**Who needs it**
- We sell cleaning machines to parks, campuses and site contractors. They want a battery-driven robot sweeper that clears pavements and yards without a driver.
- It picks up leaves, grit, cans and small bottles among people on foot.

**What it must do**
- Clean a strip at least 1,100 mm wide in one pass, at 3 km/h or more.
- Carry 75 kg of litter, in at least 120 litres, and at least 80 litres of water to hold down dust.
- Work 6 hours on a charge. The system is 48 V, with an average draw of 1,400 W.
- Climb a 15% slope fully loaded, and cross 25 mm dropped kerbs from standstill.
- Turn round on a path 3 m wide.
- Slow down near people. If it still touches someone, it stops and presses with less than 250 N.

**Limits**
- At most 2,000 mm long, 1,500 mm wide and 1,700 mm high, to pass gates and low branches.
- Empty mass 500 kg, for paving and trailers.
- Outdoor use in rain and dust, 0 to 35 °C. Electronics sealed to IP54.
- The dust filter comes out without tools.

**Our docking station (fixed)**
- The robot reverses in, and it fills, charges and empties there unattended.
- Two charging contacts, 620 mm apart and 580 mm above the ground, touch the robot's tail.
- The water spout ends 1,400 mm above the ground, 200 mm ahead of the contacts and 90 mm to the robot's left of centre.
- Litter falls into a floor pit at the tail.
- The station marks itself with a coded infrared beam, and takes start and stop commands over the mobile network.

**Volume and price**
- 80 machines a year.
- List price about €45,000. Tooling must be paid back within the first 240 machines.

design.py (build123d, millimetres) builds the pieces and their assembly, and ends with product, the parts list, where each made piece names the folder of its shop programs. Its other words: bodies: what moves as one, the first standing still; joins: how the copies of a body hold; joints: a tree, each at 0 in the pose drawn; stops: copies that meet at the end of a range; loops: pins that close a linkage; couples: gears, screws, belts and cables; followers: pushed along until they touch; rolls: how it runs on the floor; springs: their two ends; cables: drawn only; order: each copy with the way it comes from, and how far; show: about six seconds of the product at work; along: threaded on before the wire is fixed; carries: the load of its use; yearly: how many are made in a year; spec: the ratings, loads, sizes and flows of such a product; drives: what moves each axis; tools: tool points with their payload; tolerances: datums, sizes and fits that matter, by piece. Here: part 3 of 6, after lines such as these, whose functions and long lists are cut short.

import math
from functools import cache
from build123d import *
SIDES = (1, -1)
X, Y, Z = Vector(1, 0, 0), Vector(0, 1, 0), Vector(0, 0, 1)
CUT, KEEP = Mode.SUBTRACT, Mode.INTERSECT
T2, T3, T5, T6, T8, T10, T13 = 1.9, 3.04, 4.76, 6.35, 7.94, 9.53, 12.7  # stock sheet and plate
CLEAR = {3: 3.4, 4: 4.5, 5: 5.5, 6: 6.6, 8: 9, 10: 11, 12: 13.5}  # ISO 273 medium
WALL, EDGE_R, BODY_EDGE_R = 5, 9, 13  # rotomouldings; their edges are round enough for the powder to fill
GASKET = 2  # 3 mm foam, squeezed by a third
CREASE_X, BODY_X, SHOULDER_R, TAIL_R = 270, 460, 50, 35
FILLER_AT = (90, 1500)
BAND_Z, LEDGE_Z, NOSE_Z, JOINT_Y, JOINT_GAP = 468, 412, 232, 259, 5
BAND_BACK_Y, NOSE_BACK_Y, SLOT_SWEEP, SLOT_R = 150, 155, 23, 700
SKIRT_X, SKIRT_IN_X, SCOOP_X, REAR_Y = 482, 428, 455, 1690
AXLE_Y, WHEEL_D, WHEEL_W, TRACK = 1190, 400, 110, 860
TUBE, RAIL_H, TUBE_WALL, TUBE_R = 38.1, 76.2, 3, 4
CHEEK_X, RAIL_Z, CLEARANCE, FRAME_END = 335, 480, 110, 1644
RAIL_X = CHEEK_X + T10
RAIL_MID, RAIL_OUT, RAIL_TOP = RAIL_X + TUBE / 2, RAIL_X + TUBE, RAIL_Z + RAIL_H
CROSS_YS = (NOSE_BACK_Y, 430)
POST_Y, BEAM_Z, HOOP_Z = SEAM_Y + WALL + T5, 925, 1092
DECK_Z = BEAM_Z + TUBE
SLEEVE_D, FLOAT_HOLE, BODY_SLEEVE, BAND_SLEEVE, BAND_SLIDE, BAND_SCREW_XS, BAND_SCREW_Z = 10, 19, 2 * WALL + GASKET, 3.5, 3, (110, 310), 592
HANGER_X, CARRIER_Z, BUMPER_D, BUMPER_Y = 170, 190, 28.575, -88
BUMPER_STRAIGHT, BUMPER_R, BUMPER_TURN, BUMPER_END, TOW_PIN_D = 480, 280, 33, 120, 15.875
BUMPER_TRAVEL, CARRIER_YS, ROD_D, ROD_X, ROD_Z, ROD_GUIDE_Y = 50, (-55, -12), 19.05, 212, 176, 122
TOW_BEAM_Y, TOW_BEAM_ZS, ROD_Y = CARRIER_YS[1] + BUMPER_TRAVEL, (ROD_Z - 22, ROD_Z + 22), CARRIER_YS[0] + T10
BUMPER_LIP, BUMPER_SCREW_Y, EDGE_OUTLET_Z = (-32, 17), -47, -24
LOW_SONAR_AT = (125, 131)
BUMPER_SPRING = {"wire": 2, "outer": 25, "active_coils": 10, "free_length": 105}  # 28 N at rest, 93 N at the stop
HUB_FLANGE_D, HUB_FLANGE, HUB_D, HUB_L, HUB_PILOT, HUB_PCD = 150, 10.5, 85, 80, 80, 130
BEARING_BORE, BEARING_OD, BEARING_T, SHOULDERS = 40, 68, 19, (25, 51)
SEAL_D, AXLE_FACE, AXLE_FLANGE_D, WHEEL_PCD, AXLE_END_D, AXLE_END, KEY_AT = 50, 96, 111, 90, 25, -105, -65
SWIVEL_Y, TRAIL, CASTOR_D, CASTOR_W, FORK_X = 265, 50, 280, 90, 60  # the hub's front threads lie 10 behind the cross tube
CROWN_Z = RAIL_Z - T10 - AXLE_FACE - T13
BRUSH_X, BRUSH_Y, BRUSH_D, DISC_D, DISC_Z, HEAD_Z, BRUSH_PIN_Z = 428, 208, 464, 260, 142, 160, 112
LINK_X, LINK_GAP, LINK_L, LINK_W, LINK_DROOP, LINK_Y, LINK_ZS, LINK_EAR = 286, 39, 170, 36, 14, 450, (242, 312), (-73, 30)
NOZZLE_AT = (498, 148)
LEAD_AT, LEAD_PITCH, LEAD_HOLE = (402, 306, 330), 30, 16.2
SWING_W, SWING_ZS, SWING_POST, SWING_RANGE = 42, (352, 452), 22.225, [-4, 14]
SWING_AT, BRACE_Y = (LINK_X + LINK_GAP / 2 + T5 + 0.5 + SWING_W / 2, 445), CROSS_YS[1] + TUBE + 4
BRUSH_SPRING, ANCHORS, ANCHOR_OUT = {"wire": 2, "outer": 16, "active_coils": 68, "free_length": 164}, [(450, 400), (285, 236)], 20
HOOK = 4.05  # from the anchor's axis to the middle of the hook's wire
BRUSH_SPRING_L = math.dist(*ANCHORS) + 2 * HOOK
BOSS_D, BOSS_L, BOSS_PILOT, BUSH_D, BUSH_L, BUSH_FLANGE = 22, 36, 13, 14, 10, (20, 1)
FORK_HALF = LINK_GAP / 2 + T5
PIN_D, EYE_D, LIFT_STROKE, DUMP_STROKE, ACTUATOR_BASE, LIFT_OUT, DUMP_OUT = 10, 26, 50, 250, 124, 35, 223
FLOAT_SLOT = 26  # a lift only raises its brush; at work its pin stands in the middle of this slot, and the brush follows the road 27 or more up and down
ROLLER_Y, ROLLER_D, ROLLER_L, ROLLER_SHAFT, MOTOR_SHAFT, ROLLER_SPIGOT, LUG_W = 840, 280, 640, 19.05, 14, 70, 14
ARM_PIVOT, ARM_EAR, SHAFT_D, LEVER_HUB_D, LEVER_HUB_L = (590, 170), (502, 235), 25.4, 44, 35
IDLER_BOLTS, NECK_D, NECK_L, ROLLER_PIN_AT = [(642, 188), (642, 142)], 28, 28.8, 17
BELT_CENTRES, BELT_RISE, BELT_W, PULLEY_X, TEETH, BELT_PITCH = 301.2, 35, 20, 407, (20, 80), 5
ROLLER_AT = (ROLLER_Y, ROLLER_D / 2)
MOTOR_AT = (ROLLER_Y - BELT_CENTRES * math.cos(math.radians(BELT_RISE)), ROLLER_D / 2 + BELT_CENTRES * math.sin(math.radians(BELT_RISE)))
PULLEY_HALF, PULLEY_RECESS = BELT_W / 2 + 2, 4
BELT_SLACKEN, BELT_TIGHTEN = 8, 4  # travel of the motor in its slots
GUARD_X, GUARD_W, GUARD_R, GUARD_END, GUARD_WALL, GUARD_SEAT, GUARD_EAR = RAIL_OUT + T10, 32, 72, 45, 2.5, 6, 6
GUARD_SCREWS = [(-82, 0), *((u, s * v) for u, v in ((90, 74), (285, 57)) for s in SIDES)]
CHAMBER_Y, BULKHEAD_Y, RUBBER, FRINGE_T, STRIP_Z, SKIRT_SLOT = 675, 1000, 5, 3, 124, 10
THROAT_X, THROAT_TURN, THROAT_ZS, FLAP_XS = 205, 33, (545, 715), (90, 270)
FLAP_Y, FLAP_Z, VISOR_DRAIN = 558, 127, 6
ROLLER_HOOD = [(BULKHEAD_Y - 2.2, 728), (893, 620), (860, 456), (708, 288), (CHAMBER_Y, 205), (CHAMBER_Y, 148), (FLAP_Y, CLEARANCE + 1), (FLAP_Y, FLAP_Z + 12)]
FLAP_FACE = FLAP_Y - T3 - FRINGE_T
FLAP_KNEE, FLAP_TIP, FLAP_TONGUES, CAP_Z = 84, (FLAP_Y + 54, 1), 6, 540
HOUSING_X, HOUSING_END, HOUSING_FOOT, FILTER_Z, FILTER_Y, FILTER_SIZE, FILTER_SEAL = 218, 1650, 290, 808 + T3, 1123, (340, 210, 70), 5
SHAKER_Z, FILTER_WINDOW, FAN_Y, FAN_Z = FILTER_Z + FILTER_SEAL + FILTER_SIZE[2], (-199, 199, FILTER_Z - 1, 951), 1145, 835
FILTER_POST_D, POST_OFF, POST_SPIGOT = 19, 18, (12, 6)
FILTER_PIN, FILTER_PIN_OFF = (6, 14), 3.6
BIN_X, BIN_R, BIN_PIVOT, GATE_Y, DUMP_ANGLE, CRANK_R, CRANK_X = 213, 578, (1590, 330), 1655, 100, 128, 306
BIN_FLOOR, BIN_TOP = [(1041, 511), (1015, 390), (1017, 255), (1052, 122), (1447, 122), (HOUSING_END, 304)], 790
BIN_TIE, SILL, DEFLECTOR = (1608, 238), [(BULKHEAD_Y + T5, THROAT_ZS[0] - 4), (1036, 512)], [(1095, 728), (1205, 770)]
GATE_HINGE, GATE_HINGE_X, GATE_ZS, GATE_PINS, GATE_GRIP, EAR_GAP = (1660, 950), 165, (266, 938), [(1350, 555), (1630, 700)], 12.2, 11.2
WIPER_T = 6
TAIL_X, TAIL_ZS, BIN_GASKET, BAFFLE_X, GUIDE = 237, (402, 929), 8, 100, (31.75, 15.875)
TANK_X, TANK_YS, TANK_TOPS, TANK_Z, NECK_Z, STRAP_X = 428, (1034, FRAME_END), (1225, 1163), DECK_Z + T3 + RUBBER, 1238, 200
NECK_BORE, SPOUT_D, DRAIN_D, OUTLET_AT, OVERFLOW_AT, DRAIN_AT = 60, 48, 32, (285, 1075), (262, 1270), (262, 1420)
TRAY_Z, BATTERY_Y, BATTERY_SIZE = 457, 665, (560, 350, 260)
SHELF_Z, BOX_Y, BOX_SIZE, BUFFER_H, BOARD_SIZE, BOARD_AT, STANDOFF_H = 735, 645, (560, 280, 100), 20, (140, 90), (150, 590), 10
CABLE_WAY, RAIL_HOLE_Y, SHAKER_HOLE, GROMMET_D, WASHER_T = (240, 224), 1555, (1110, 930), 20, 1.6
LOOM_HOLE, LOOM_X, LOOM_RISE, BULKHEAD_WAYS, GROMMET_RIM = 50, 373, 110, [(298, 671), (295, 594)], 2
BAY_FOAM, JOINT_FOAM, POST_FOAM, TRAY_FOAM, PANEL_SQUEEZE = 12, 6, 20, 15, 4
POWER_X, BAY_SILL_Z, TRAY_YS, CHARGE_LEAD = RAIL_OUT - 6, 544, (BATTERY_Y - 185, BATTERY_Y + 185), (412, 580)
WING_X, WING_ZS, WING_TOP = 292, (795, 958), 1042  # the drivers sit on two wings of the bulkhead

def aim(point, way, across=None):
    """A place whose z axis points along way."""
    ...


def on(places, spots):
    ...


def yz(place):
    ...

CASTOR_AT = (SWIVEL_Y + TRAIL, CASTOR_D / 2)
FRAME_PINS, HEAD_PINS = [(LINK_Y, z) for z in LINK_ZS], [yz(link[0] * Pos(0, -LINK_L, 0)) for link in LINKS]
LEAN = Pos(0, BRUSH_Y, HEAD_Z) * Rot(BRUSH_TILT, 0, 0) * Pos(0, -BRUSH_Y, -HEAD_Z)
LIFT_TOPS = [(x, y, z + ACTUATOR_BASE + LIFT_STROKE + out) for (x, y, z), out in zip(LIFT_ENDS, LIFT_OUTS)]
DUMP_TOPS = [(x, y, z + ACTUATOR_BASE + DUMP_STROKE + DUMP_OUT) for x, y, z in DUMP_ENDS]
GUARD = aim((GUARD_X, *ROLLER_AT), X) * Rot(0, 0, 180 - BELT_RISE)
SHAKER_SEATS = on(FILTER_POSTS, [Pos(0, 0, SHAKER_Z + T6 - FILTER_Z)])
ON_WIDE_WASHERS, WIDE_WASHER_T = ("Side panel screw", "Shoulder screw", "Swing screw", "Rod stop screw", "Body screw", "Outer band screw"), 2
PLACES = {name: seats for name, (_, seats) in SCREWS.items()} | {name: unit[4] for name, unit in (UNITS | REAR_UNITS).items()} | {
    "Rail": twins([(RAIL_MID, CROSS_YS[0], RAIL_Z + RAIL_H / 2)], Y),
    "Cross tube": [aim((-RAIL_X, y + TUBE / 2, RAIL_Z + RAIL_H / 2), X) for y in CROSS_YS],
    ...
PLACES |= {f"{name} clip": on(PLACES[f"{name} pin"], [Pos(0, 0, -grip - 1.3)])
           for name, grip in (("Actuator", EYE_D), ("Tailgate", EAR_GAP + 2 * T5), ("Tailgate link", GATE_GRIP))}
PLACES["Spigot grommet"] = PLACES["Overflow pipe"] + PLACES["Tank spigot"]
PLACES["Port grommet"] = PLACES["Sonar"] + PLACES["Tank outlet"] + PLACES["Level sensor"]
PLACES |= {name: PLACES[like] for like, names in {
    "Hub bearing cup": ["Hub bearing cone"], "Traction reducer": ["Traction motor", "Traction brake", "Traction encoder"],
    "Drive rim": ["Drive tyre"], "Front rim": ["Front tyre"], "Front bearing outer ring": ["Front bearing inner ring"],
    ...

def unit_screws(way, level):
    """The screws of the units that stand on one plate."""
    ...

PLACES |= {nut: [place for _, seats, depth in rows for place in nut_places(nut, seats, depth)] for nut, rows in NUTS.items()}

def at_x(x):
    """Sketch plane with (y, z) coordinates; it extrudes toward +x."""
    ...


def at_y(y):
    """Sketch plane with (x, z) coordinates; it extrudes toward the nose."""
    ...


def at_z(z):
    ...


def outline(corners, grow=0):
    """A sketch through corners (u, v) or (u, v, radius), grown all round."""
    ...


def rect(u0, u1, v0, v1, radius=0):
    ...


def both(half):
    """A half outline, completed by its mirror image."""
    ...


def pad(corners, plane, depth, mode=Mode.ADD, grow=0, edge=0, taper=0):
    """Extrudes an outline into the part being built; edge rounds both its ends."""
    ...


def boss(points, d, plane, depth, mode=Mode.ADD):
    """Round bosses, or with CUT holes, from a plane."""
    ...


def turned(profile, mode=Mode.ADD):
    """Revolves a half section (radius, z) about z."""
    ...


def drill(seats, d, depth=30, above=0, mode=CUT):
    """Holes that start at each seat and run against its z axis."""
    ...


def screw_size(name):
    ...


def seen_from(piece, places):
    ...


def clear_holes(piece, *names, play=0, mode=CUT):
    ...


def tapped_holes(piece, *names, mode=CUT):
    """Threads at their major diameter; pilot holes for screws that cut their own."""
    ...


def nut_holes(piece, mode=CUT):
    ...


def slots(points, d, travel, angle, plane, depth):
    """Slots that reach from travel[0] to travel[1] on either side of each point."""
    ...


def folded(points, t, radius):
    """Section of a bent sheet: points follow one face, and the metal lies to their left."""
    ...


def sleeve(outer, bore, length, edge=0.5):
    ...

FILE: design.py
def make_cheek():
    """Side wall of the roller chamber and pad of the wheel drive."""
    front, notch, top = ARM_PIVOT[0] - 68, MOTOR_AT[0] + 82, RAIL_TOP - 8
    with BuildPart() as cheek:
        pad([(490, top, 5), (490, 380, 10), (notch, 380, 62), (notch, 240, 62), (front, 240, 20), (front, CLEARANCE, 20),
             (ROLLER_Y - 146, CLEARANCE), (ROLLER_Y - 146, 288, 130), (ROLLER_Y + 146, 288, 130), (ROLLER_Y + 146, CLEARANCE),
             (AXLE_Y + 95, CLEARANCE, 70), (AXLE_Y + 150, top, 5)], at_x(0), T10)
        pad(rect(1070, 1250, 330, 440, 30), at_x(0), T10, CUT)
        boss([(AXLE_Y, WHEEL_D / 2)], HUB_PILOT + 0.4, at_x(0), T10, CUT)
        pad([(720, 355, 15), (720, 450, 15), (806, 450, 12)], at_x(0), T10, CUT)
        pad(rect(515, 690, 408, 450, 20), at_x(0), T10, CUT)
        boss([ARM_PIVOT], 32, at_x(0), T10, CUT)
        clear_holes("Cheek", "Hub screw")
        tapped_holes("Cheek", "Chamber screw", "Arm bearing bolt")
    return cheek.part


def make_swivel_plate():
    with BuildPart() as plate:
        pad(rect(-190, 190, NOSE_BACK_Y + 12 - SWIVEL_Y, CROSS_YS[1] + 30 - SWIVEL_Y, 8), at_z(0), T10)
        boss([(0, 0)], HUB_PILOT + 0.4, at_z(0), T10, CUT)
        for s in SIDES:
            pad(rect(*sorted((s * 70, s * 160)), 62, 140, 20), at_z(0), T10, CUT)
        tapped_holes("Swivel plate", "Swivel screw")
    return plate.part


def make_swivel_cap():
    """Shuts the swivel's bearings in from above."""
    return round_bar(HUB_PILOT + 16, T3)


def make_nose_plate():
    with BuildPart() as plate:
        pad([(88, RAIL_Z), (88, 378, 12), (162, 378, 12), (162, RAIL_Z)], at_y(T5 / 2), T5)
        clear_holes("Nose plate", "Nose screw", play=0.9)
    return plate.part


def make_body_rail():
    with BuildPart() as rail:
        pad(rect(RAIL_X + 10, 437, 670, 1030, 6), at_y(T5 / 2), T5)
        nut_holes("Body rail")
    return rail.part


def make_bumper_hanger():
    top, beam, (low, high) = RAIL_Z - T10, TOW_BEAM_Y + T13, TOW_BEAM_ZS
    with BuildPart() as hanger:
        pad([(175, top), (175, 356, 15), (98, 340, 15), (98, 215, 20), (beam, high), (beam, low), (142, low, 12), (150, 295, 30), (225, 320, 30),
             (265, top)], at_x(0), T10)
    return hanger.part


def make_tow_beam():
    """Guides the bumper's rods, seats their springs, stops the carrier, and carries the low sonars."""
    x = LOW_SONAR_AT[0]
    with BuildPart() as beam:
        tab = [(x - 39, TOW_BEAM_ZS[0], 4), (x - 39, CLEARANCE + 2, 12), (x + 39, CLEARANCE + 2, 12), (x + 39, TOW_BEAM_ZS[0], 4)]
        pad(both(tab + [(ROD_X + 26, z, 6) for z in TOW_BEAM_ZS]), at_y(TOW_BEAM_Y + T13), T13)
        drill(PLACES["Low sonar"], 13, T13)
        drill(unit_screws(-Y, -TOW_BEAM_Y), 5, T13 + 3)
        slots([(s * ROD_X, ROD_Z) for s in SIDES], ROD_D + 0.5, (-1, 1), 0, at_y(TOW_BEAM_Y + T13), T13)
    return beam.part


def make_rod_guide():
    """The slot lets the bumper skew when one end is hit, so that it can't jam."""
    with BuildPart() as guide:
        pad([(HANGER_X + T10, TOW_BEAM_ZS[0]), *((ROD_X + 26, z, 8) for z in TOW_BEAM_ZS), (HANGER_X + T10, TOW_BEAM_ZS[1])], at_y(T6 / 2), T6)
        slots([(ROD_X, ROD_Z)], ROD_D + 0.5, (-7, 7), 0, at_y(T6 / 2), T6)
    return guide.part


def make_rod_lug():
    """Its seam lies inboard of the rod, clear of the thread of the bumper's outer screw."""
    with BuildPart() as part:
        pad([(-40, CARRIER_Z), (-20, ROD_Z - 16, 8), (16, ROD_Z - 16, 12), (16, CARRIER_Z - 8, 4), (0, CARRIER_Z)], at_y(T10 / 2), T10)
        clear_holes("Rod lug", "Rod screw")
    return part.part


def tapped_end(piece, screw, grip):
    """A blind thread in the end of a bar."""
    _, d, length = screw_size(screw)
    seats = seen_from(piece, PLACES[screw])
    drill(seats, d, length + 3, -grip)
    drill(seats, {6: 5, 10: 8.5}[d], length + 8, -grip)


def make_bumper_rod():
    with BuildPart() as rod:
        boss([(0, 0)], ROD_D, at_z(0), ROD_GUIDE_Y + T6 - ROD_Y)
        tapped_end("Bumper rod", "Rod screw", T10)
        tapped_end("Bumper rod", "Rod stop screw", WIDE_WASHER_T)
    return rod.part


def coil(spring, length):
    return ring(rect(spring["outer"] / 2 - spring["wire"], spring["outer"] / 2, 0, length))


def make_bumper_spring():
    return coil(BUMPER_SPRING, TOW_BEAM_Y - ROD_Y)


def make_bumper_carrier():
    with BuildPart() as carrier:
        pad(rect(-245, 245, BUMPER_SCREW_Y - 13, CARRIER_YS[1], 4), at_z(0), T10)
        tapped_holes("Bumper carrier", "Bumper screw")
    return carrier.part


def make_tow_lug():
    with BuildPart() as lug:
        pad([(TOW_BEAM_Y, TOW_BEAM_ZS[1]), (TOW_BEAM_Y + T13, TOW_BEAM_ZS[1]), (TOW_BEAM_Y + T13, 180), (58, 180, 3), (58, 230, 14), (20, 230, 11), (20, 204, 11),
             (TOW_BEAM_Y, 204)], at_x(0), T10)
        drill(seen_from("Tow lug", PLACES["Tow pin"]), 16.2, 0, 140)
    return lug.part


def round_bar(d, length):
    with BuildPart() as bar:
        boss([(0, 0)], d, at_z(0), length)
    return bar.part


def make_tow_pin():
    return round_bar(TOW_PIN_D, 132)


def make_link_fork():
    with BuildPart() as fork:
        pad([(CROSS_YS[1] + 3, SWING_ZS[1], 4), (LINK_Y - 22, LINK_ZS[0] - 20, 16), (BRACE_Y, LINK_ZS[0] - 20, 8), (BRACE_Y, SWING_ZS[1])], at_x(0), T5)
        boss(FRAME_PINS, PIN_D + 0.2, at_x(0), T5, CUT)
        boss(ANCHORS[:1], 6, at_x(0), T5, CUT)
    return fork.part


def make_fork_brace():
    """Closes the two fork plates to a channel, and is screwed to the rubber spring's housing."""
    inner, outer, out = LINK_X - FORK_HALF - 5, LINK_X + FORK_HALF + 5, SWING_AT[0] + SWING_W / 2 + 3
    with BuildPart() as brace:
        pad([(inner, LINK_ZS[0] - 10, 5), (outer, LINK_ZS[0] - 10, 5), (out, SWING_ZS[0], 20), (out, SWING_ZS[1], 5), (inner, SWING_ZS[1], 5)], at_y(T5 / 2), T5)
        clear_holes("Fork brace", "Brace screw")
    return brace.part


def make_swing_post():
    half = SWING_POST / 2
    with BuildPart() as post:
        pad(rect(-half, half, -half, half), at_z(0), RAIL_Z - SWING_ZS[0])
        tapped_end("Swing post", "Swing screw", WIDE_WASHER_T)
    return post.part


def make_conduit_bracket():
    leg, top = -30, RAIL_Z - LEAD_AT[2]
    with BuildPart() as bracket:
        pad(folded([(leg, top), (leg, 0), (17, 0)], T3, 4), at_y(32), 64)
        pad(both([(32, 0), (32, 25, 20), (13, 80, 40), (13, top)]), at_x(leg), 50, KEEP)
        boss([(0, s * LEAD_PITCH / 2) for s in SIDES], LEAD_HOLE, at_z(0), T3, CUT)
    return bracket.part


def lug(corners, pin):
    with BuildPart() as part:
        pad(corners, at_x(0), T10)
        boss([pin], PIN_D + 0.2, at_x(0), T10, CUT)
    return part.part


def make_brush_lift_lug():
    _, y, z = LIFT_TOPS[0]
    top = SWING_ZS[1]
    return lug([(BRACE_Y, top), (y + 42, top, 12), (y + 42, z + 15, 14), (y - 15, z + 15, 14), (y - 15, z - 15, 14), (y + 25, z - 15, 4), (y + 32, top - 28, 20),
                (BRACE_Y, top - 28)], (y, z))


def make_roller_lift_lug():
    _, y, z = LIFT_TOPS[2]
    return lug([(y - 24, RAIL_Z), (y - 14, z - 15, 14), (y + 14, z - 15, 14), (y + 24, RAIL_Z)], (y, z))


def make_dump_lug():
    (_, y, z), front = DUMP_TOPS[0], FRAME_END - TUBE
    return lug([(front, BEAM_Z + 30), (front - 40, BEAM_Z + 30, 10), (y - 24, z - 15, 14), (y + 16, z - 15, 14), (FRAME_END - 6, BEAM_Z - 30, 20),
                (FRAME_END - 6, BEAM_Z), (front, BEAM_Z)], (y, z))


def make_tailgate_lug():
    y, z = GATE_HINGE
    return lug([(FRAME_END, z - 10), (y + 10, z - 10, 9.5), (y + 10, z + 10, 9.5), (FRAME_END, z + 10)], GATE_HINGE)

def shaft_slot(thickness):
    """The bin's shaft comes in from the rear."""
    pad(rect(BIN_PIVOT[0] - 16, BIN_PIVOT[0] + 120, BIN_PIVOT[1] - 16, BIN_PIVOT[1] + 16, 15), at_x(0), thickness, CUT)


def make_bin_hanger():
    """Its foot is a skid: it meets the road at 15 degrees of pitch; the loaded robot would pass its balance at 28."""
    y, z = BIN_PIVOT
    with BuildPart() as hanger:
        pad([(y - 42, RAIL_TOP, 8), (y - 42, z - 66, 25), (y - 28, 185, 40), (FRAME_END - 40, CLEARANCE, 15), (FRAME_END, CLEARANCE, 20),
             (FRAME_END, 225, 15), (FRAME_END - 11, 245, 15), (FRAME_END - 11, RAIL_TOP, 8)], at_x(0), T13)
        shaft_slot(T13)
        tapped_holes("Bin hanger", "Bin bearing bolt")
        drill(seen_from("Bin hanger", unit_screws(X, HOUSING_X + T3 + T13)), 5, 20)
    return hanger.part


def make_bulkhead():
    wing = WING_X - 54
    with BuildPart() as bulkhead:
        pad(both([(CHEEK_X, CLEARANCE), (CHEEK_X, RAIL_TOP - 7), (RAIL_X, RAIL_TOP - 7), (RAIL_X, WING_TOP), (wing, WING_TOP, 12), (wing, DECK_Z)]),
            at_y(BULKHEAD_Y + T5), T5)
        pad(rect(-THROAT_X, THROAT_X, *THROAT_ZS, 20), at_y(BULKHEAD_Y + T5), T5, CUT)  # throat: the roller throws the litter through here
        pad(rect(*FILTER_WINDOW, 3), at_y(BULKHEAD_Y + T5), T5, CUT)  # the filter comes out here
        boss([(s * x, z) for s in SIDES for x, z in BULKHEAD_WAYS], LOOM_HOLE, at_y(BULKHEAD_Y + T5), T5, CUT)
        tapped_holes("Bulkhead", "Unit screw")
        nut_holes("Bulkhead")
    return bulkhead.part


def guide_x(y):
    """The outer face of a throat guide."""
    return THROAT_X + T3 + (BULKHEAD_Y - y) * math.tan(math.radians(THROAT_TURN))


def make_roller_hood():
    (back, top), (knee, z) = ROLLER_HOOD[:2]
    roof = Plane((0, knee, z), X, X.cross(Vector(0, back - knee, top - z)))
    length = math.hypot(back - knee, top - z)
    with BuildPart() as hood:
        pad(folded(ROLLER_HOOD, T3, 4), at_x(-CHEEK_X), 2 * CHEEK_X)
        for s in SIDES:  # its roof narrows with the guides, and lets the looms pass
            corners = [(CHEEK_X, 12), (guide_x(knee), 12), (guide_x(back) + 8, length), (CHEEK_X, length)]
            pad([(s * x, v) for x, v in corners][::-s], roof.offset(-5), 10, CUT)
        boss([(x, 9) for x in (-180, 0, 180)], VISOR_DRAIN, across(ROLLER_HOOD[-2:-4:-1])[0], -T3, CUT)
        nut_holes("Roller hood")
    return hood.part


def make_throat_cap():
    """Roofs the corner between guide, cheek and bulkhead."""
    front = 880.5
    with BuildPart() as cap:
        pad([(guide_x(BULKHEAD_Y) - 1.5, BULKHEAD_Y), (guide_x(front) - 1.5, front), (CHEEK_X, front), (CHEEK_X, BULKHEAD_Y)], at_z(-T3 / 2), T3)
    return cap.part


def make_left_throat_guide():
    """Turns what the end of the roller throws into the throat. It clears the raised roller, and its tab lies on the cheek."""
    sin, cos = (f(math.radians(THROAT_TURN)) for f in (math.sin, math.cos))
    length, tab = (CHEEK_X - T3 - THROAT_X + T3 / 2 * cos) / sin, 16
    with BuildPart() as guide:
        pad(folded([(-T3 / 2, 0), (-T3 / 2, -length), (-T3 / 2 - tab * sin, -length - tab * cos)], T3, 4), at_z(300), 450)
        pad([(0, 320), (0, 723), (-121, 617), (-161, 452), (-218, 399), (-218, 366), (-300, 366), (-300, 344), (-218, 344), (-208, 358), (-150, 360, 60)],
            at_x(-50), 100, KEEP)
    return guide.part


def make_right_throat_guide():
    return mirror(make_left_throat_guide(), Plane.YZ)


def housing_wall():
    front = BULKHEAD_Y + T5
    pad([(front, 400), (1400, 400, 60), (1500, HOUSING_FOOT - 22, 30), (1625, HOUSING_FOOT - 22, 10), (HOUSING_END, HOUSING_FOOT, 10), (HOUSING_END, BEAM_Z),
         (FRAME_END - TUBE, BEAM_Z), (FRAME_END - TUBE, DECK_Z), (front, DECK_Z)], at_x(0), T3)
    shaft_slot(T3)
    clear_holes("Right housing wall", "Bin bearing bolt")


def make_right_housing_wall():
    with BuildPart() as wall:
        housing_wall()
        with BuildPart(mode=CUT):  # the fan draws from the clean side, above the roof
            boss([(FAN_Y, FAN_Z)], 110, at_x(0), T3)
            pad(rect(FAN_Y - 60, FAN_Y + 60, FILTER_Z + 2, DECK_Z), at_x(0), T3, KEEP)
        clear_holes("Right housing wall", "Fan screw")
    return wall.part


def make_left_housing_wall():
    with BuildPart() as wall:
        housing_wall()
        boss([SHAKER_HOLE], 12, at_x(0), T3, CUT)
        nut_holes("Left housing wall")
    return wall.part


def make_housing_roof():
    with BuildPart() as roof:
        pad(folded([(HOUSING_END, BEAM_Z), (1445, BEAM_Z), (1262, FILTER_Z), (BULKHEAD_Y + T5, FILTER_Z)], T3, 4), at_x(-HOUSING_X), 2 * HOUSING_X)
        with BuildSketch(at_z(FILTER_Z)):  # these bars keep cans and bottles off the filter
            with Locations((0, FILTER_Y)), GridLocations(44, 0, 7, 1):
                RectangleRounded(36, 178, 6)
        extrude(amount=-T3, mode=CUT)
        drill(PLACES["Filter post"], POST_SPIGOT[0] + 0.3, T3)
    return roof.part


def across(line):
    """The plane of a plate that spans the housing along this line, and the line's length."""
    a, b = (Vector(0, *point) for point in line)
    return Plane(a, X, X.cross(b - a)), (b - a).length


def make_deflector():
    """Turns the litter to the rear of the bin before it reaches the filter; shaken dust falls through its slots."""
    plane, length = across(DEFLECTOR)
    with BuildPart() as plate:
        pad(rect(-HOUSING_X, HOUSING_X, 0, length), plane, T3)
        slots([(x, length / 2) for x in range(-200, 201, 20)], 8, (-40, 40), 90, plane, T3)
    return plate.part


# ---------------------------------------------------------------- Wheels

def make_hub_housing():
    seat, bore = BEARING_OD / 2 - 0.02, 30  # P7 seats
    with BuildPart() as housing:
        turned([(seat + 1, -8), (HUB_PILOT / 2 - 1, -8), (HUB_PILOT / 2, -7), (HUB_PILOT / 2, 0), (HUB_FLANGE_D / 2, 0), (HUB_FLANGE_D / 2, HUB_FLANGE),
                (HUB_D / 2, HUB_FLANGE, 2), (HUB_D / 2, HUB_L - 1), (HUB_D / 2 - 1, HUB_L), (seat + 1, HUB_L), (seat, HUB_L - 1),
                (seat, SHOULDERS[1]), (bore, SHOULDERS[1]), (bore, SHOULDERS[0]), (seat, SHOULDERS[0]), (seat, -7)])
        clear_holes("Hub housing", "Hub screw")
    return housing.part


NUT_THREAD = (-7, SHOULDERS[0] - BEARING_T + 2)  # M40 x 1.5 for a KM8 lock nut
SPINDLE = [(BEARING_BORE / 2 - 1, NUT_THREAD[0]), (BEARING_BORE / 2, NUT_THREAD[0] + 1), (BEARING_BORE / 2, SHOULDERS[1] + BEARING_T),
           (SEAL_D / 2 - 1, SHOULDERS[1] + BEARING_T), (SEAL_D / 2, SHOULDERS[1] + BEARING_T + 2), (SEAL_D / 2, AXLE_FACE - 13, 2.5),
           (AXLE_FLANGE_D / 2, AXLE_FACE - 13), (AXLE_FLANGE_D / 2, AXLE_FACE), (SEAL_D / 2, AXLE_FACE)]


def keyway(place, width, length):
    with BuildSketch(Plane(place)) as slot:
        SlotOverall(length, width)
    extrude(slot.sketch, amount=10, mode=CUT)


def make_drive_axle():
    r = AXLE_END_D / 2
    with BuildPart() as axle:
        turned([(0, AXLE_END), (r - 1, AXLE_END), (r, AXLE_END + 1), (r, NUT_THREAD[0], 2), *SPINDLE,
                (SEAL_D / 2, AXLE_FACE + 24), (SEAL_D / 2 - 3, AXLE_FACE + 27), (0, AXLE_FACE + 27)])
        keyway(seen_from("Drive axle", PLACES["Axle key"])[0], 8, 56)  # DIN 6885 A 8 x 7 x 56
        tapped_holes("Drive axle", "Wheel bolt")
    return axle.part


def make_kingpin():
    with BuildPart() as pin:
        turned([(0, NUT_THREAD[0]), *SPINDLE, (SEAL_D / 2, AXLE_FACE + 7), (SEAL_D / 2 - 1, AXLE_FACE + 8), (0, AXLE_FACE + 8)])
        tapped_holes("Kingpin", "Fork bolt")
    return pin.part


def make_fork_crown():
    with BuildPart() as crown:
        pad(rect(-74, 74, -64, 64, 22), at_z(0), T13)
        boss([(0, 0)], SEAL_D + 0.4, at_z(0), T13, CUT)
        clear_holes("Fork crown", "Fork bolt")
    return crown.part


def make_fork_leg():
    y, z = CASTOR_AT
    with BuildPart() as leg:
        pad([(SWIVEL_Y - 44, CROWN_Z), (y - 22, z - 28, 24), (y + 30, z - 28, 24), (SWIVEL_Y + 62, 290, 150), (SWIVEL_Y + 44, CROWN_Z)], at_x(0), T8)
        boss([CASTOR_AT], 20.4, at_x(0), T8, CUT)
    return leg.part


def make_wheel_spacer():
    return sleeve(28, 20.5, FORK_X - 40)


def make_bearing_spacer():
    return sleeve(28, 20.5, 52)


# ---------------------------------------------------------------- Side brushes and bumper

def link_bar():
    with BuildSketch(at_x(-T8 / 2)) as bar:
        with Locations((-LINK_L / 2, 0)):
            SlotCenterToCenter(LINK_L, LINK_W)
    extrude(bar.sketch, amount=T8)
    boss([(0, 0), (-LINK_L, 0)], BOSS_D + 0.3, at_x(-T8 / 2), T8, CUT)


def make_lower_link():
    with BuildPart() as link:
        link_bar()
    return link.part


def make_upper_link():
    y, z = LINK_EAR
    with BuildPart() as link:
        link_bar()
        pad([(y - 30, 0), (y - 13, z + 15, 14), (y + 15, z + 15, 14), (y + 20, 0)], at_x(-T8 / 2), T8)
        slots([LINK_EAR], PIN_D + 0.3, (0.15 - FLOAT_SLOT, -0.15), 90 - LINK_DROOP, at_x(-T8 / 2), T8)
    return link.part


def link_boss(bore):
    r, mouth = BOSS_D / 2, BUSH_D / 2 + 0.5
    lead = mouth - bore / 2
    return ring([(mouth, 0), (r, 0), (r, BOSS_L - 0.5), (r - 0.5, BOSS_L), (mouth, BOSS_L), (bore / 2, BOSS_L - lead), (bore / 2, lead)])


def make_link_boss():
    return link_boss(BUSH_D)


def make_head_plate():
    (x, y), back, inner = NOZZLE_AT, HEAD_PINS[0][0] + 28, LINK_X - FORK_HALF - 6
    with BuildPart() as plate:
        pad([(inner, back, 6), (inner, BRUSH_Y + 46, 10), (BRUSH_X - 55, BRUSH_Y - 60, 15), (x - 30, BRUSH_Y - 60, 8), (x - 8, y - 20, 10),
             (x + 20, y - 4, 12), (BRUSH_X + 60, y + 36, 8), (BRUSH_X + 60, BRUSH_Y + 55, 15), (LINK_X + 54, back, 20)], at_z(-T6 / 2), T6)
        boss([(BRUSH_X, BRUSH_Y)], 32, at_z(-T6 / 2), T6, CUT)
        boss([NOZZLE_AT], 8, at_z(-T6 / 2), T6, CUT)
        clear_holes("Head plate", "Brush motor screw")
    return plate.part


def make_head_upright():
    y, z = HEAD_PINS[1]
    front, back = (yz(LEAN * Pos(0, y + d, HEAD_Z + T6)) for d in (-24, 22))
    with BuildPart() as upright:
        pad([front, (y - 16, z + 16, 15), (y + 16, z + 16, 15), back], at_x(0), T5)
        boss(HEAD_PINS, PIN_D + 0.2, at_x(0), T5, CUT)
        boss(ANCHORS[1:], 6, at_x(0), T5, CUT)
    return upright.part


def make_brush_spring():
    """Its hooks are drawn as two eyes in the tube"""
    with BuildPart() as spring:
        add(coil(BRUSH_SPRING, BRUSH_SPRING_L))
        boss([(0, HOOK), (0, BRUSH_SPRING_L - HOOK)], 6.1, at_y(10), 20, CUT)
    return spring.part


def make_head_guard():
    with BuildPart() as guard:
        pad(folded([(BRUSH_X - 45, BRUSH_Y - 54), (BRUSH_X + 54, BRUSH_Y - 54), (BRUSH_X + 54, BRUSH_Y + 45)], T3, 6), at_z(-25), 50)
    return guard.part


def make_brush_flange():
    with BuildPart() as flange:
        turned([(10.025, 9), (55, 9), (55, 0), (20, 0), (20, -39), (19, -40), (10.525, -40), (10.025, -39.5)])
        drill(seen_from("Brush flange", PLACES["Brush pin"][:1]), 6, 25, 25)
        tapped_holes("Brush flange", "Brush screw")
    return flange.part


def bumper_path():
    turn = math.radians(BUMPER_TURN)
    corner = BUMPER_STRAIGHT / 2 + BUMPER_R * math.tan(turn / 2)
    leg = BUMPER_R * math.tan(turn / 2) + BUMPER_END
    x, y = corner + leg * math.cos(turn), leg * math.sin(turn)
    with BuildLine() as path:
        FilletPolyline((-x, y), (-corner, 0), (corner, 0), (x, y), radius=BUMPER_R)
    return path.wire()


PLACES["Tube plug"] = on(PLACES["Bumper bar"], [aim(bumper_path() @ end, (bumper_path() % end) * (2 * end - 1)) for end in (0, 1)])


def make_bumper_bar():
    path = bumper_path()
    with BuildPart() as bar:
        with BuildSketch(Plane(path @ 0, Z, path % 0)):
            Circle(BUMPER_D / 2)
            Circle(BUMPER_D / 2 - 2, mode=CUT)
        sweep(path=path)
    return bar.part


def make_bumper_plate():
    with BuildPart() as plate:
        pad(folded([(BUMPER_Y - 2, 0), (BUMPER_LIP[0], 0), BUMPER_LIP], T3, 3.5), at_x(-250), 500)
        clear_holes("Bumper plate", "Bumper screw")
    return plate.part


# ---------------------------------------------------------------- Main roller

def roller_hub_blank():
    bore, neck, spigot = ROLLER_SHAFT / 2 + 0.04, NECK_D / 2, ROLLER_SPIGOT / 2 - 0.2
    return ring([(bore, -23), (bore + 1, -24), (spigot - 2, -24), (spigot, -22), (spigot, 0), (43, 0), (43, 8), (neck, 8, 2), (neck, NECK_L - 1), (neck - 1, NECK_L),
                 (bore, NECK_L)])


def make_roller_hub():
    with BuildPart() as hub:
        add(roller_hub_blank())
        pad(rect(-40, 40, -LUG_W / 2 - 1, LUG_W / 2 + 1), at_z(-24), 10, CUT)  # takes the two lugs of the core
        drill(seen_from("Roller hub", PLACES["Roller pin"]), 6, 20, 20)
    return hub.part


def make_roller_shaft():
    """Runs through both bearings and takes the belt's pull. The left hub is pinned to it; the right hub and the brush slide off."""
    with BuildPart() as shaft:
        boss([(0, 0)], ROLLER_SHAFT, at_z(0), RAIL_OUT + T10 + PULLEY_X + PULLEY_HALF)
        keyway(seen_from("Roller shaft", PLACES["Pulley key"])[0], 6, 20)  # DIN 6885 A 6 x 6 x 20
        drill(seen_from("Roller shaft", PLACES["Roller pin"]), 6, 20, 20)
    return shaft.part


def roller_arm(piece, front, crown):
    y, z = ROLLER_AT
    pad([front, (y - 70, z - 28, 100), (y + 80, z - 28, 12), (y + 80, z + 30, 12), *crown], at_x(0), T10)
    boss([ROLLER_AT], SHAFT_D + 0.6, at_x(0), T10, CUT)
    tapped_holes(piece, "Roller bearing screw")


def make_drive_arm():
    y, z = MOTOR_AT
    with BuildPart() as arm:
        roller_arm("Drive arm", (ARM_PIVOT[0] - 32, ARM_PIVOT[1] - 32, 28), [(y + 70, 205, 40), (y + 62, z + 69, 50), (y - 69, z + 69, 50), (y - 69, z - 40, 60)])
        boss([ARM_PIVOT], SHAFT_D + 0.6, at_x(0), T10, CUT)
        for points, d in (([MOTOR_AT], 50.4), ([yz(seat) for seat in PLACES["Roller motor screw"]], 7)):
            slots(points, d, (-BELT_TIGHTEN, BELT_SLACKEN), -BELT_RISE, at_x(0), T10)
        tapped_holes("Drive arm", "Guard screw")
    return arm.part


def guard_plan(grow):
    """The inside of the belt's case, grown all round; x runs from the roller to the motor."""
    lean = math.asin((GUARD_R - GUARD_END) / BELT_CENTRES)
    r, end = GUARD_R + grow, BELT_CENTRES + GUARD_END + grow
    u, v = r * math.sin(lean), r * math.cos(lean)
    half = v - (end - u) * math.tan(lean)
    with BuildSketch() as plan:
        with BuildLine():
            ThreePointArc((u, v), (-r, 0), (u, -v))
            Polyline((u, -v), (end, -half), (end, half), (u, v))
        make_face()
        fillet(plan.vertices().group_by(Axis.X)[-1], 10 + grow)
    return plan.sketch


def make_belt_guard():
    """Its ears seat on the steel and set the gasket's squeeze; a weep hole lies at its lowest point."""
    with BuildPart() as guard:
        pad(guard_plan(GUARD_WALL), at_z(GASKET), GUARD_W - GASKET)
        fillet(guard.edges().group_by(Axis.Z)[-1], 2)
        pad(guard_plan(GUARD_SEAT), at_z(GASKET), GUARD_EAR - GASKET)
        boss(GUARD_SCREWS, 13, at_z(GASKET), GUARD_EAR - GASKET)
        boss(GUARD_SCREWS, 9, at_z(0), GASKET)
        pad(guard_plan(0), at_z(0), GUARD_W - GUARD_WALL, CUT)
        boss(GUARD_SCREWS, 5.5, at_z(0), GUARD_EAR, CUT)
        drill(seen_from("Belt guard", [aim((PULLEY_X, ROLLER_Y, ROLLER_AT[1] - GUARD_R), -Z)]), 3, 1, GUARD_WALL + 1)
    return guard.part


def make_guard_gasket():
    with BuildPart() as gasket:
        pad(guard_plan(GUARD_SEAT - 1), at_z(0), GASKET + 1)
        pad(guard_plan(0), at_z(0), GASKET + 1, CUT)
    return gasket.part


def guard_back(side):
    """What the arm leaves open of the case's back, on one side of it."""
    face = Plane(Pos(-GUARD_X, 0, 0) * GUARD)
    with BuildPart() as plate:
        pad(guard_plan(GUARD_SEAT + 1), face, T3)
        boss(GUARD_SCREWS, 16, face, T3)
        extrude(Face(make_drive_arm().faces().sort_by(Axis.X)[0].outer_wire()), amount=T3, dir=X, mode=CUT)
        pad(side, at_x(0), T3, KEEP)
        tapped_holes("Guard plate", "Guard screw")
    return plate.part


def make_guard_plate():
    return guard_back([(MOTOR_AT[0] + 20, 400), (MOTOR_AT[0] + 60, 180), ROLLER_AT, (950, ROLLER_AT[1]), (950, 400)])


def make_lower_guard_plate():
    return guard_back(rect(700, 950, 0, ROLLER_AT[1] - 20))


def make_idler_arm():
    """Comes off with its bearing for a change of brush; its wide holes level the roller."""
    (y, high), (_, low) = IDLER_BOLTS
    with BuildPart() as arm:
        roller_arm("Idler arm", (y - 20, low - 18, 12), [(y + 80, 180, 100), (y + 14, high + 18, 20), (y - 20, high + 18, 12)])
        clear_holes("Idler arm", "Idler screw", play=0.5)
    return arm.part


def make_lift_lever():
    (y, z), (py, pz), ((by, high), (_, low)) = ARM_EAR, ARM_PIVOT, IDLER_BOLTS
    top = z + FLOAT_SLOT + 13
    with BuildPart() as lever:
        pad([(y - 15, top, 13), (y - 15, z - 34, 20), (py - 14, pz - 32, 30), (by + 18, low - 22, 14), (by + 18, high + 18, 14), (py - 30, pz + 34, 60),
             (y + 15, z - 6, 10), (y + 15, top, 13)], at_x(0), T10)
        boss([ARM_PIVOT], SHAFT_D + 0.6, at_x(0), T10, CUT)
        slots([ARM_EAR], PIN_D + 0.3, (0.15, FLOAT_SLOT - 0.15), 90, at_x(0), T10)
        tapped_holes("Lift lever", "Idler screw")
    return lever.part


def pinned_shaft(piece, length):
    with BuildPart() as shaft:
        boss([(0, 0)], SHAFT_D, at_z(0), length)
        drill(seen_from(piece, PLACES["Lever pin"]), 8, 20, 20)
    return shaft.part


def make_arm_shaft():
    return pinned_shaft("Arm shaft", 2 * RAIL_OUT + T10 + LEVER_HUB_L)


def make_lever_hub():
    bore, outer = SHAFT_D / 2 + 0.03, LEVER_HUB_D / 2
    with BuildPart() as hub:
        turned([(bore + 0.5, 0), (outer - 0.5, 0), (outer, 0.5), (outer, LEVER_HUB_L), (bore, LEVER_HUB_L), (bore, 0.5)])
        drill(seen_from("Lever hub", PLACES["Lever pin"][:1]), 8, 25, 25)
    return hub.part


def make_chamber_door():
    with BuildPart() as door:
        pad([(668, CLEARANCE, 10), (1010, CLEARANCE, 10), (1010, 322, 10), (684, 322, 10), (668, 245, 10)], at_x(0), T3)
        pad(rect(ROLLER_Y - 24, ROLLER_Y + 19, 80, 240, 18), at_x(0), T3, CUT)
        clear_holes("Chamber door", "Chamber screw")
        nut_holes("Chamber door")
    return door.part


def make_side_skirt():
    with BuildPart() as skirt:
        pad(rect(FLAP_FACE, 996, 4, STRIP_Z + 20, 5), at_x(0), RUBBER)
        pad(rect(ROLLER_Y - 34, ROLLER_Y + 34, 82, 160, 10), at_x(0), RUBBER, CUT)
        slots([yz(seat) for seat in PLACES["Skirt screw"][:4]], CLEAR[6], (-3, SKIRT_SLOT), 90, at_x(0), RUBBER)  # let down as it wears
    return skirt.part


def make_skirt_strip():
    with BuildPart() as strip:
        pad(rect(-52, 52, -12, 12, 3), at_z(0), T3)
        clear_holes("Skirt strip", "Skirt screw")
    return strip.part


def make_flap():
    with BuildPart() as flap:
        pad(rect(3 - CHEEK_X, CHEEK_X - 3, 4 - STRIP_Z, 20, 4), at_z(0), RUBBER)
        slots([(s * x, 0) for s in SIDES for x in FLAP_XS], CLEAR[6], (-3, SKIRT_SLOT), 90, at_z(0), RUBBER)
    return flap.part


def front_flap_sheet():
    with BuildPart() as flap:
        pad(folded([(FLAP_FACE, FLAP_Z + 12), (FLAP_FACE, FLAP_KNEE), FLAP_TIP], FRINGE_T, 50), at_x(3 - CHEEK_X), 2 * CHEEK_X - 6)
        clear_holes("Front flap", "Front flap screw")
    return flap.part


FLAP_SLITS, SLIT_W, SLIT_TOP = [(k / FLAP_TONGUES - 0.5) * 2 * CHEEK_X for k in range(1, FLAP_TONGUES)], 1, CLEARANCE - 2


def make_front_flap():
    """Its tongues trail on the road. Litter lifts them on its way in; what the roller throws presses them down, and runs up them to the hood."""
    with BuildPart() as flap:
        add(front_flap_sheet())
        for x in FLAP_SLITS:
            pad(rect(FLAP_FACE - 1, ROLLER_Y, -5, SLIT_TOP), at_x(x - SLIT_W / 2), SLIT_W, CUT)
    return flap.part


def make_flap_strip():
    with BuildPart() as strip:
        pad(rect(-315, 315, -12, 12, 3), at_z(0), T3)
        clear_holes("Flap strip", "Front flap screw")
    return strip.part


# ---------------------------------------------------------------- Bin, air and water

def make_bin_side():
    y, z = BIN_PIVOT
    top = (y - math.sqrt(BIN_R ** 2 - (BIN_TOP - z) ** 2), BIN_TOP)
    with BuildPart() as side:
        with BuildSketch(at_x(0)):
            with BuildLine():
                Polyline(*BIN_FLOOR, (HOUSING_END, 440), (1570, BIN_TOP), top)
                RadiusArc(BIN_FLOOR[0], top, BIN_R)
            make_face()
            fillet(vertices().group_by(Axis.Y)[-1], 30)
        extrude(amount=T2)
        boss([BIN_PIVOT], SHAFT_D + 0.4, at_x(0), T2, CUT)
        boss(GATE_PINS[:1], PIN_D + 0.3, at_x(0), T2, CUT)
    return side.part


def make_bin_floor():
    slope, length = across(BIN_FLOOR[-2:])
    with BuildPart() as floor:
        pad(folded(BIN_FLOOR, T2, 3), at_x(T2 - BIN_X), 2 * (BIN_X - T2))
        for s in SIDES:  # the doublers pass through to the tie
            pad(rect(*sorted((s * BIN_X, s * (BIN_X - T2 - T10))), length - 110.2, length - 39.8), slope.offset(-1), T2 + 2, CUT)
    return floor.part


def make_bin_boss():
    return ring(rect(PIN_D / 2 + 0.15, 22, 0, T5))


def make_bin_wiper():
    """Felt that shuts the gap beside the bin, from the sill to the tailgate. Below it the housing is open to the road, so nothing gathers under the bin."""
    y, z = BIN_FLOOR[0]
    with BuildPart() as wiper:
        pad([(y - 4, z - 20), (HOUSING_END - 3, 412), (HOUSING_END - 3, 432), (y, z)], at_x(0), WIPER_T)
    return wiper.part


def make_housing_sill():
    """Leads what falls short from the throat over the bin's lip."""
    plane, length = across(SILL)
    with BuildPart() as sill:
        pad(rect(-HOUSING_X, HOUSING_X, 0, length), plane, T3)
    return sill.part


def make_bin_floor_seal():
    """A rubber lip under the sill, pressed against the bin's front wall."""
    plane, length = across(SILL)
    with BuildPart() as seal:
        pad(rect(WIPER_T - HOUSING_X, HOUSING_X - WIPER_T, 8, length + 5.5), plane, -RUBBER)
    return seal.part


def make_tailgate():
    with BuildPart() as gate:
        pad(both([(TAIL_X, GATE_ZS[0], 12), (TAIL_X, TAIL_ZS[1], 3), (GATE_HINGE_X + 20, TAIL_ZS[1]), (GATE_HINGE_X + 14, GATE_ZS[1])]), at_y(GATE_Y + T2), T2)
        tapped_holes("Tailgate", "Tail cover screw")
    return gate.part


def make_tailgate_rib():
    (y, z), low, high = GATE_PINS[1], HOUSING_FOOT + 40, GATE_ZS[1] - 28
    with BuildPart() as rib:
        pad([(GATE_Y, low), (GATE_Y, high), (GATE_Y - 10, high, 5), (GATE_Y - 20, z + 14, 5), (y - 14, z + 14, 13), (y - 14, z - 14, 12),
             (GATE_Y - 22, z - 50, 20), (GATE_Y - 10, low, 5)], at_x(0), T5)
        boss([(y, z)], PIN_D + 0.3, at_x(0), T5, CUT)
    return rib.part


def make_tailgate_ear():
    (y, z), face, top = GATE_HINGE, GATE_Y + T2, GATE_ZS[1]
    with BuildPart() as ear:
        pad([(face, top), (face, top - 8), (y + 2, top - 8), (y + 12, z - 6, 10), (y + 12, z + 12, 11), (y - 12, z + 12, 11), (y - 12, top, 6)], at_x(0), T5)
        boss([GATE_HINGE], PIN_D + 0.3, at_x(0), T5, CUT)
    return ear.part


def make_tailgate_link():
    with BuildPart() as link:
        with BuildSketch(at_x(0)):
            SlotCenterPoint((Vector(GATE_PINS[0]) + Vector(GATE_PINS[1])) / 2, GATE_PINS[1], 26)
        extrude(amount=T5)
        boss(GATE_PINS, PIN_D + 0.3, at_x(0), T5, CUT)
    return link.part


def make_bin_doubler():
    """Carries a stub shaft, and leads its bending moment to the tie under the slope: the mouth stays clear."""
    (y, z), (slope, length) = BIN_PIVOT, across(BIN_FLOOR[-2:])

    def at(back, rise, *radius):
        return (*yz(slope.location * Pos(0, length - back, rise)), *radius)

    with BuildPart() as doubler:
        pad([at(200, T2), at(110, T2), at(110, -48, 22), at(40, -48, 22), at(40, T2), at(14, T2), (y + 45, z + 95, 15), (y - 10, z + 75, 40)], at_x(0), T10)
        boss([BIN_PIVOT, BIN_TIE], SHAFT_D + 0.4, at_x(0), T10, CUT)
    return doubler.part


def make_bin_tie():
    return round_bar(SHAFT_D, 2 * (BIN_X - T2))


def make_bin_shaft():
    return pinned_shaft("Bin shaft", CRANK_X - BIN_X + T2 + 2 * T10)


def make_bin_gasket():
    with BuildPart() as gasket:
        pad(rect(10 - TAIL_X, TAIL_X - 10, HOUSING_FOOT, TAIL_ZS[1], 8), at_y(GATE_Y), BIN_GASKET)  # squeezed to 5
        pad(rect(4 - BIN_X, BIN_X - 4, HOUSING_FOOT + 24, TAIL_ZS[1] - 15), at_y(GATE_Y), BIN_GASKET, CUT)
    return gasket.part


def make_dump_crank():
    with BuildPart() as crank:
        pad([(28, -27, 24), (28, 27, 24), (-CRANK_R - 15, 14, 14), (-CRANK_R - 15, -14, 14)], at_x(0), T10)
        boss([(0, 0)], SHAFT_D + 0.6, at_x(0), T10, CUT)
        boss([(-CRANK_R, 0)], PIN_D + 0.2, at_x(0), T10, CUT)
    return crank.part


def make_shaker_frame():
    """Stands on four rubber mounts and presses the filter onto its foam, so that the motor shakes only these two. Four knobs free it."""
    with BuildPart() as frame:
        pad(rect(-197, 197, -FILTER_SIZE[1] / 2, FILTER_SIZE[1] / 2 + 15, 8), at_z(0), T6)
        for s in SIDES:
            for t in SIDES:
                pad(rect(s * 5, s * 156, t * 18, t * 91, 8), at_z(0), T6, CUT)
        drill(seen_from("Shaker frame", SHAKER_SEATS), 7, 8)
        drill(seen_from("Shaker frame", PLACES["Filter pin"]), FILTER_PIN[0], 1, FILTER_PIN[1])
        drill(seen_from("Shaker frame", unit_screws(Z, SHAKER_Z + T6)), 5, 12)
    return frame.part


def make_filter_post():
    top, r, (d, length) = SHAKER_Z - BUFFER_H - FILTER_Z, FILTER_POST_D / 2, POST_SPIGOT
    return ring([(0, -length), (d / 2 - 0.5, -length), (d / 2, 0.5 - length), (d / 2, 0), (r, 0), (r, top - 0.5), (r - 0.5, top), (3, top), (3, top - 11),
                 (2.5, top - 11), (2.5, top - 16), (0, top - 17)])


def make_filter_gasket():
    a, b = FILTER_SIZE[0] / 2, FILTER_SIZE[1] / 2
    with BuildPart() as gasket:
        pad(rect(-a, a, -b, b, 5), at_z(0), FILTER_SEAL + 2, grow=4)  # squeezed by 2
        pad(rect(12 - a, a - 12, 12 - b, b - 12), at_z(0), FILTER_SEAL + 2, CUT)
    return gasket.part


FILTER_COVER = rect(-226, 226, FILTER_WINDOW[2] - 14, FILTER_WINDOW[3] + 11, 6)


def make_filter_cover():
    with BuildPart() as plate:
        pad(FILTER_COVER, at_y(BULKHEAD_Y - GASKET), T3)
        drill(PLACES["Cover knob"], CLEAR[6] + 0.4, 5)
        drill(PLACES["Filter stop"], 6, 5)
    return plate.part


def make_cover_gasket():
    with BuildPart() as gasket:
        pad(FILTER_COVER, at_y(BULKHEAD_Y + 1), GASKET + 1)
        pad(rect(*FILTER_WINDOW, 3), at_y(BULKHEAD_Y + 1), GASKET + 1, CUT)
        drill(PLACES["Cover spacer"], 12.2, 5, 5)
    return gasket.part


@cache
def tank_form(w):
    slope = (TANK_TOPS[1] - TANK_TOPS[0]) / (TANK_YS[1] - TANK_YS[0])
    with BuildPart() as tank:
        ends = [(y + s * w, top + s * w * slope) for s, y, top in zip(SIDES, TANK_YS, TANK_TOPS)]
        loft([at_y(y) * outline(both([(TANK_X, TANK_Z), (TANK_X, top - 75), (CREASE_X - 2, top)]), -w) for y, top in ends], ruled=True)
        fillet(tank.edges(), 12 - w)
        for x in (BAFFLE_X, -BAFFLE_X):  # these ribs stiffen the floor and sit over the deck's guides; the water drains round their ends
            with BuildPart(mode=CUT) as rib:
                loft([at_z(TANK_Z + z) * outline(rect(x - 27, x + 27, TANK_YS[0] + 60, TANK_YS[1] - 60, 26), 1.06 * w - 0.35 * (z + 10)) for z in (-10, 30 + w)])
                fillet(rib.edges().group_by(Axis.Z)[-1], 8 + w)
        fillet([e for wire in tank.faces().sort_by(Axis.Z)[0].inner_wires() for e in wire.edges()], 9 - w)
        boss([FILLER_AT], 80 - 2 * w, at_z(TANK_Z + 50), NECK_Z - TANK_Z - 50 - w)
        fillet(tank.edges().filter_by(lambda e: e.is_closed and e.center().Z < NECK_Z - 20), 4 + w)
        fillet(tank.edges().filter_by(GeomType.CIRCLE).sort_by(Axis.Z)[-1], 8 - w)
    return tank.part


def make_water_tank():
    with BuildPart() as tank:
        add(tank_form(0))
        add(tank_form(WALL), mode=CUT)
        boss([FILLER_AT], NECK_BORE, at_z(NECK_Z - 8), 10, CUT)
        drill(PLACES["Spigot grommet"], DRAIN_D, 8, 2)
        drill(PLACES["Tank outlet"] + PLACES["Level sensor"], GROMMET_D, 8, 2)
    return tank.part


def make_tank_deck():
    with BuildPart() as deck:
        pad(both([(232, BULKHEAD_Y, 3), (232, TANK_YS[0], 5), (RAIL_OUT, TANK_YS[0], 8), (RAIL_OUT, FRAME_END - 1, 8)]), at_z(0), T3)
        boss([OUTLET_AT, OVERFLOW_AT, DRAIN_AT], 50, at_z(0), T3, CUT)
        clear_holes("Tank deck", "Deck screw", play=0.9)
        nut_holes("Tank deck")
    return deck.part


def make_tank_guide():
    with BuildPart() as guide:
        Box(*GUIDE, 60, align=(Align.CENTER, Align.CENTER, Align.MIN))
    return guide.part


def make_tank_pad():
    with BuildPart() as mat:
        pad(rect(-40, 40, -285, 285, 5), at_z(0), RUBBER)
    return mat.part


def make_tank_strap():
    (front, back), foot = TANK_YS, DECK_Z + T3
    with BuildPart() as strap:
        pad(folded([(BULKHEAD_Y + 2, foot), (front, foot), (front, TANK_TOPS[0]), (back, TANK_TOPS[1]), (back, BEAM_Z + 8)], T2, 3), at_x(-15), 30)
        clear_holes("Tank strap", "Strap screw", play=0.9)
    return strap.part


# ---------------------------------------------------------------- Battery bay and electronics

def make_battery_tray():
    with BuildPart() as tray:
        half = [(CHEEK_X - 5, TRAY_Z), (CHEEK_X - 5, RAIL_TOP), (RAIL_OUT, RAIL_TOP)]
        pad(folded([(-x, z) for x, z in half[::-1]] + half, T5, 6), at_y(TRAY_YS[1]), TRAY_YS[1] - TRAY_YS[0])
        pad(rect(-200, 200, BATTERY_Y - 110, BATTERY_Y + 110, 30), at_z(TRAY_Z), T5, CUT)
        clear_holes("Battery tray", "Tray screw", play=0.9)
        clear_holes("Battery tray", "Battery screw")
    return tray.part

def make_shelf():
    with BuildPart() as shelf:
        half = [(CHEEK_X, SHELF_Z - T3), (CHEEK_X, RAIL_TOP + T5), (RAIL_OUT, RAIL_TOP + T5)]
        pad(folded([(-x, z) for x, z in half[::-1]] + half, T3, 4), at_y(BOX_Y + 145), 290)
        pad(rect(BOX_Y - 100, BOX_Y + 100, 600, 695, 20), at_x(-400), 800, CUT)
        pad(rect(-210, 210, BOX_Y - 90, BOX_Y + 90, 30), at_z(SHELF_Z - T3), T3, CUT)
        clear_holes("Shelf", "Tray screw", play=0.9)
        nut_holes("Shelf")
    return shelf.part


def make_loom_bracket():
    with BuildPart() as bracket:
        pad([(RAIL_X + 8, 0), (RAIL_OUT - 5, 0), (RAIL_OUT - 5, LOOM_RISE - 50, 20), (LOOM_X + 32, LOOM_RISE - 22, 20), (LOOM_X + 32, LOOM_RISE + 32, 30),
             (LOOM_X - 32, LOOM_RISE + 32, 30), (LOOM_X - 32, LOOM_RISE - 22, 20), (RAIL_X + 8, LOOM_RISE - 50, 20)], at_y(T5 / 2), T5)
        boss([(LOOM_X, LOOM_RISE)], LOOM_HOLE, at_y(T5 / 2), T5, CUT)
    return bracket.part


def make_power_plate():
    with BuildPart() as plate:
        pad(folded([(BAND_BACK_Y, 612), (BAND_BACK_Y, RAIL_TOP), (CROSS_YS[1] + TUBE, RAIL_TOP)], T3, 4), at_x(-POWER_X), 2 * POWER_X)
        clear_holes("Power plate", "Power plate screw", "Band screw", play=1.9)
        slots([(s * BAND_SCREW_XS[1], BAND_SCREW_Z) for s in SIDES], SLEEVE_D + 1.5, (-BAND_SLIDE, BAND_SLIDE), 0, at_y(BAND_BACK_Y + T3), T3)
        nut_holes("Power plate")
        boss([(s * CABLE_WAY[0], CABLE_WAY[1]) for s in SIDES], LOOM_HOLE, at_z(RAIL_TOP), T3, CUT)
    return plate.part


def make_bay_sill():
    """Stitch welded to the rail, it carries the foam that the side panel presses."""
    with BuildPart() as sill:
        pad(rect(RAIL_OUT, SKIRT_IN_X - 10, JOINT_Y + 8, POST_Y + 20), at_z(-T2 / 2), T2)
    return sill.part


def make_sill_seal():
    """Its tongue runs forward between rail and band."""
    with BuildPart() as seal:
        pad([(RAIL_OUT, POST_Y + 20), (RAIL_OUT, CROSS_YS[0]), (POWER_X - 6, CROSS_YS[0]), (POWER_X - 6, BAND_BACK_Y - 1), (391, BAND_BACK_Y - 1, 13),
             (391, JOINT_Y - 1), (SKIRT_IN_X + PANEL_SQUEEZE, JOINT_Y - 1), (SKIRT_IN_X + PANEL_SQUEEZE, POST_Y + 20)], at_z(-BAY_FOAM / 2), BAY_FOAM)
    return seal.part
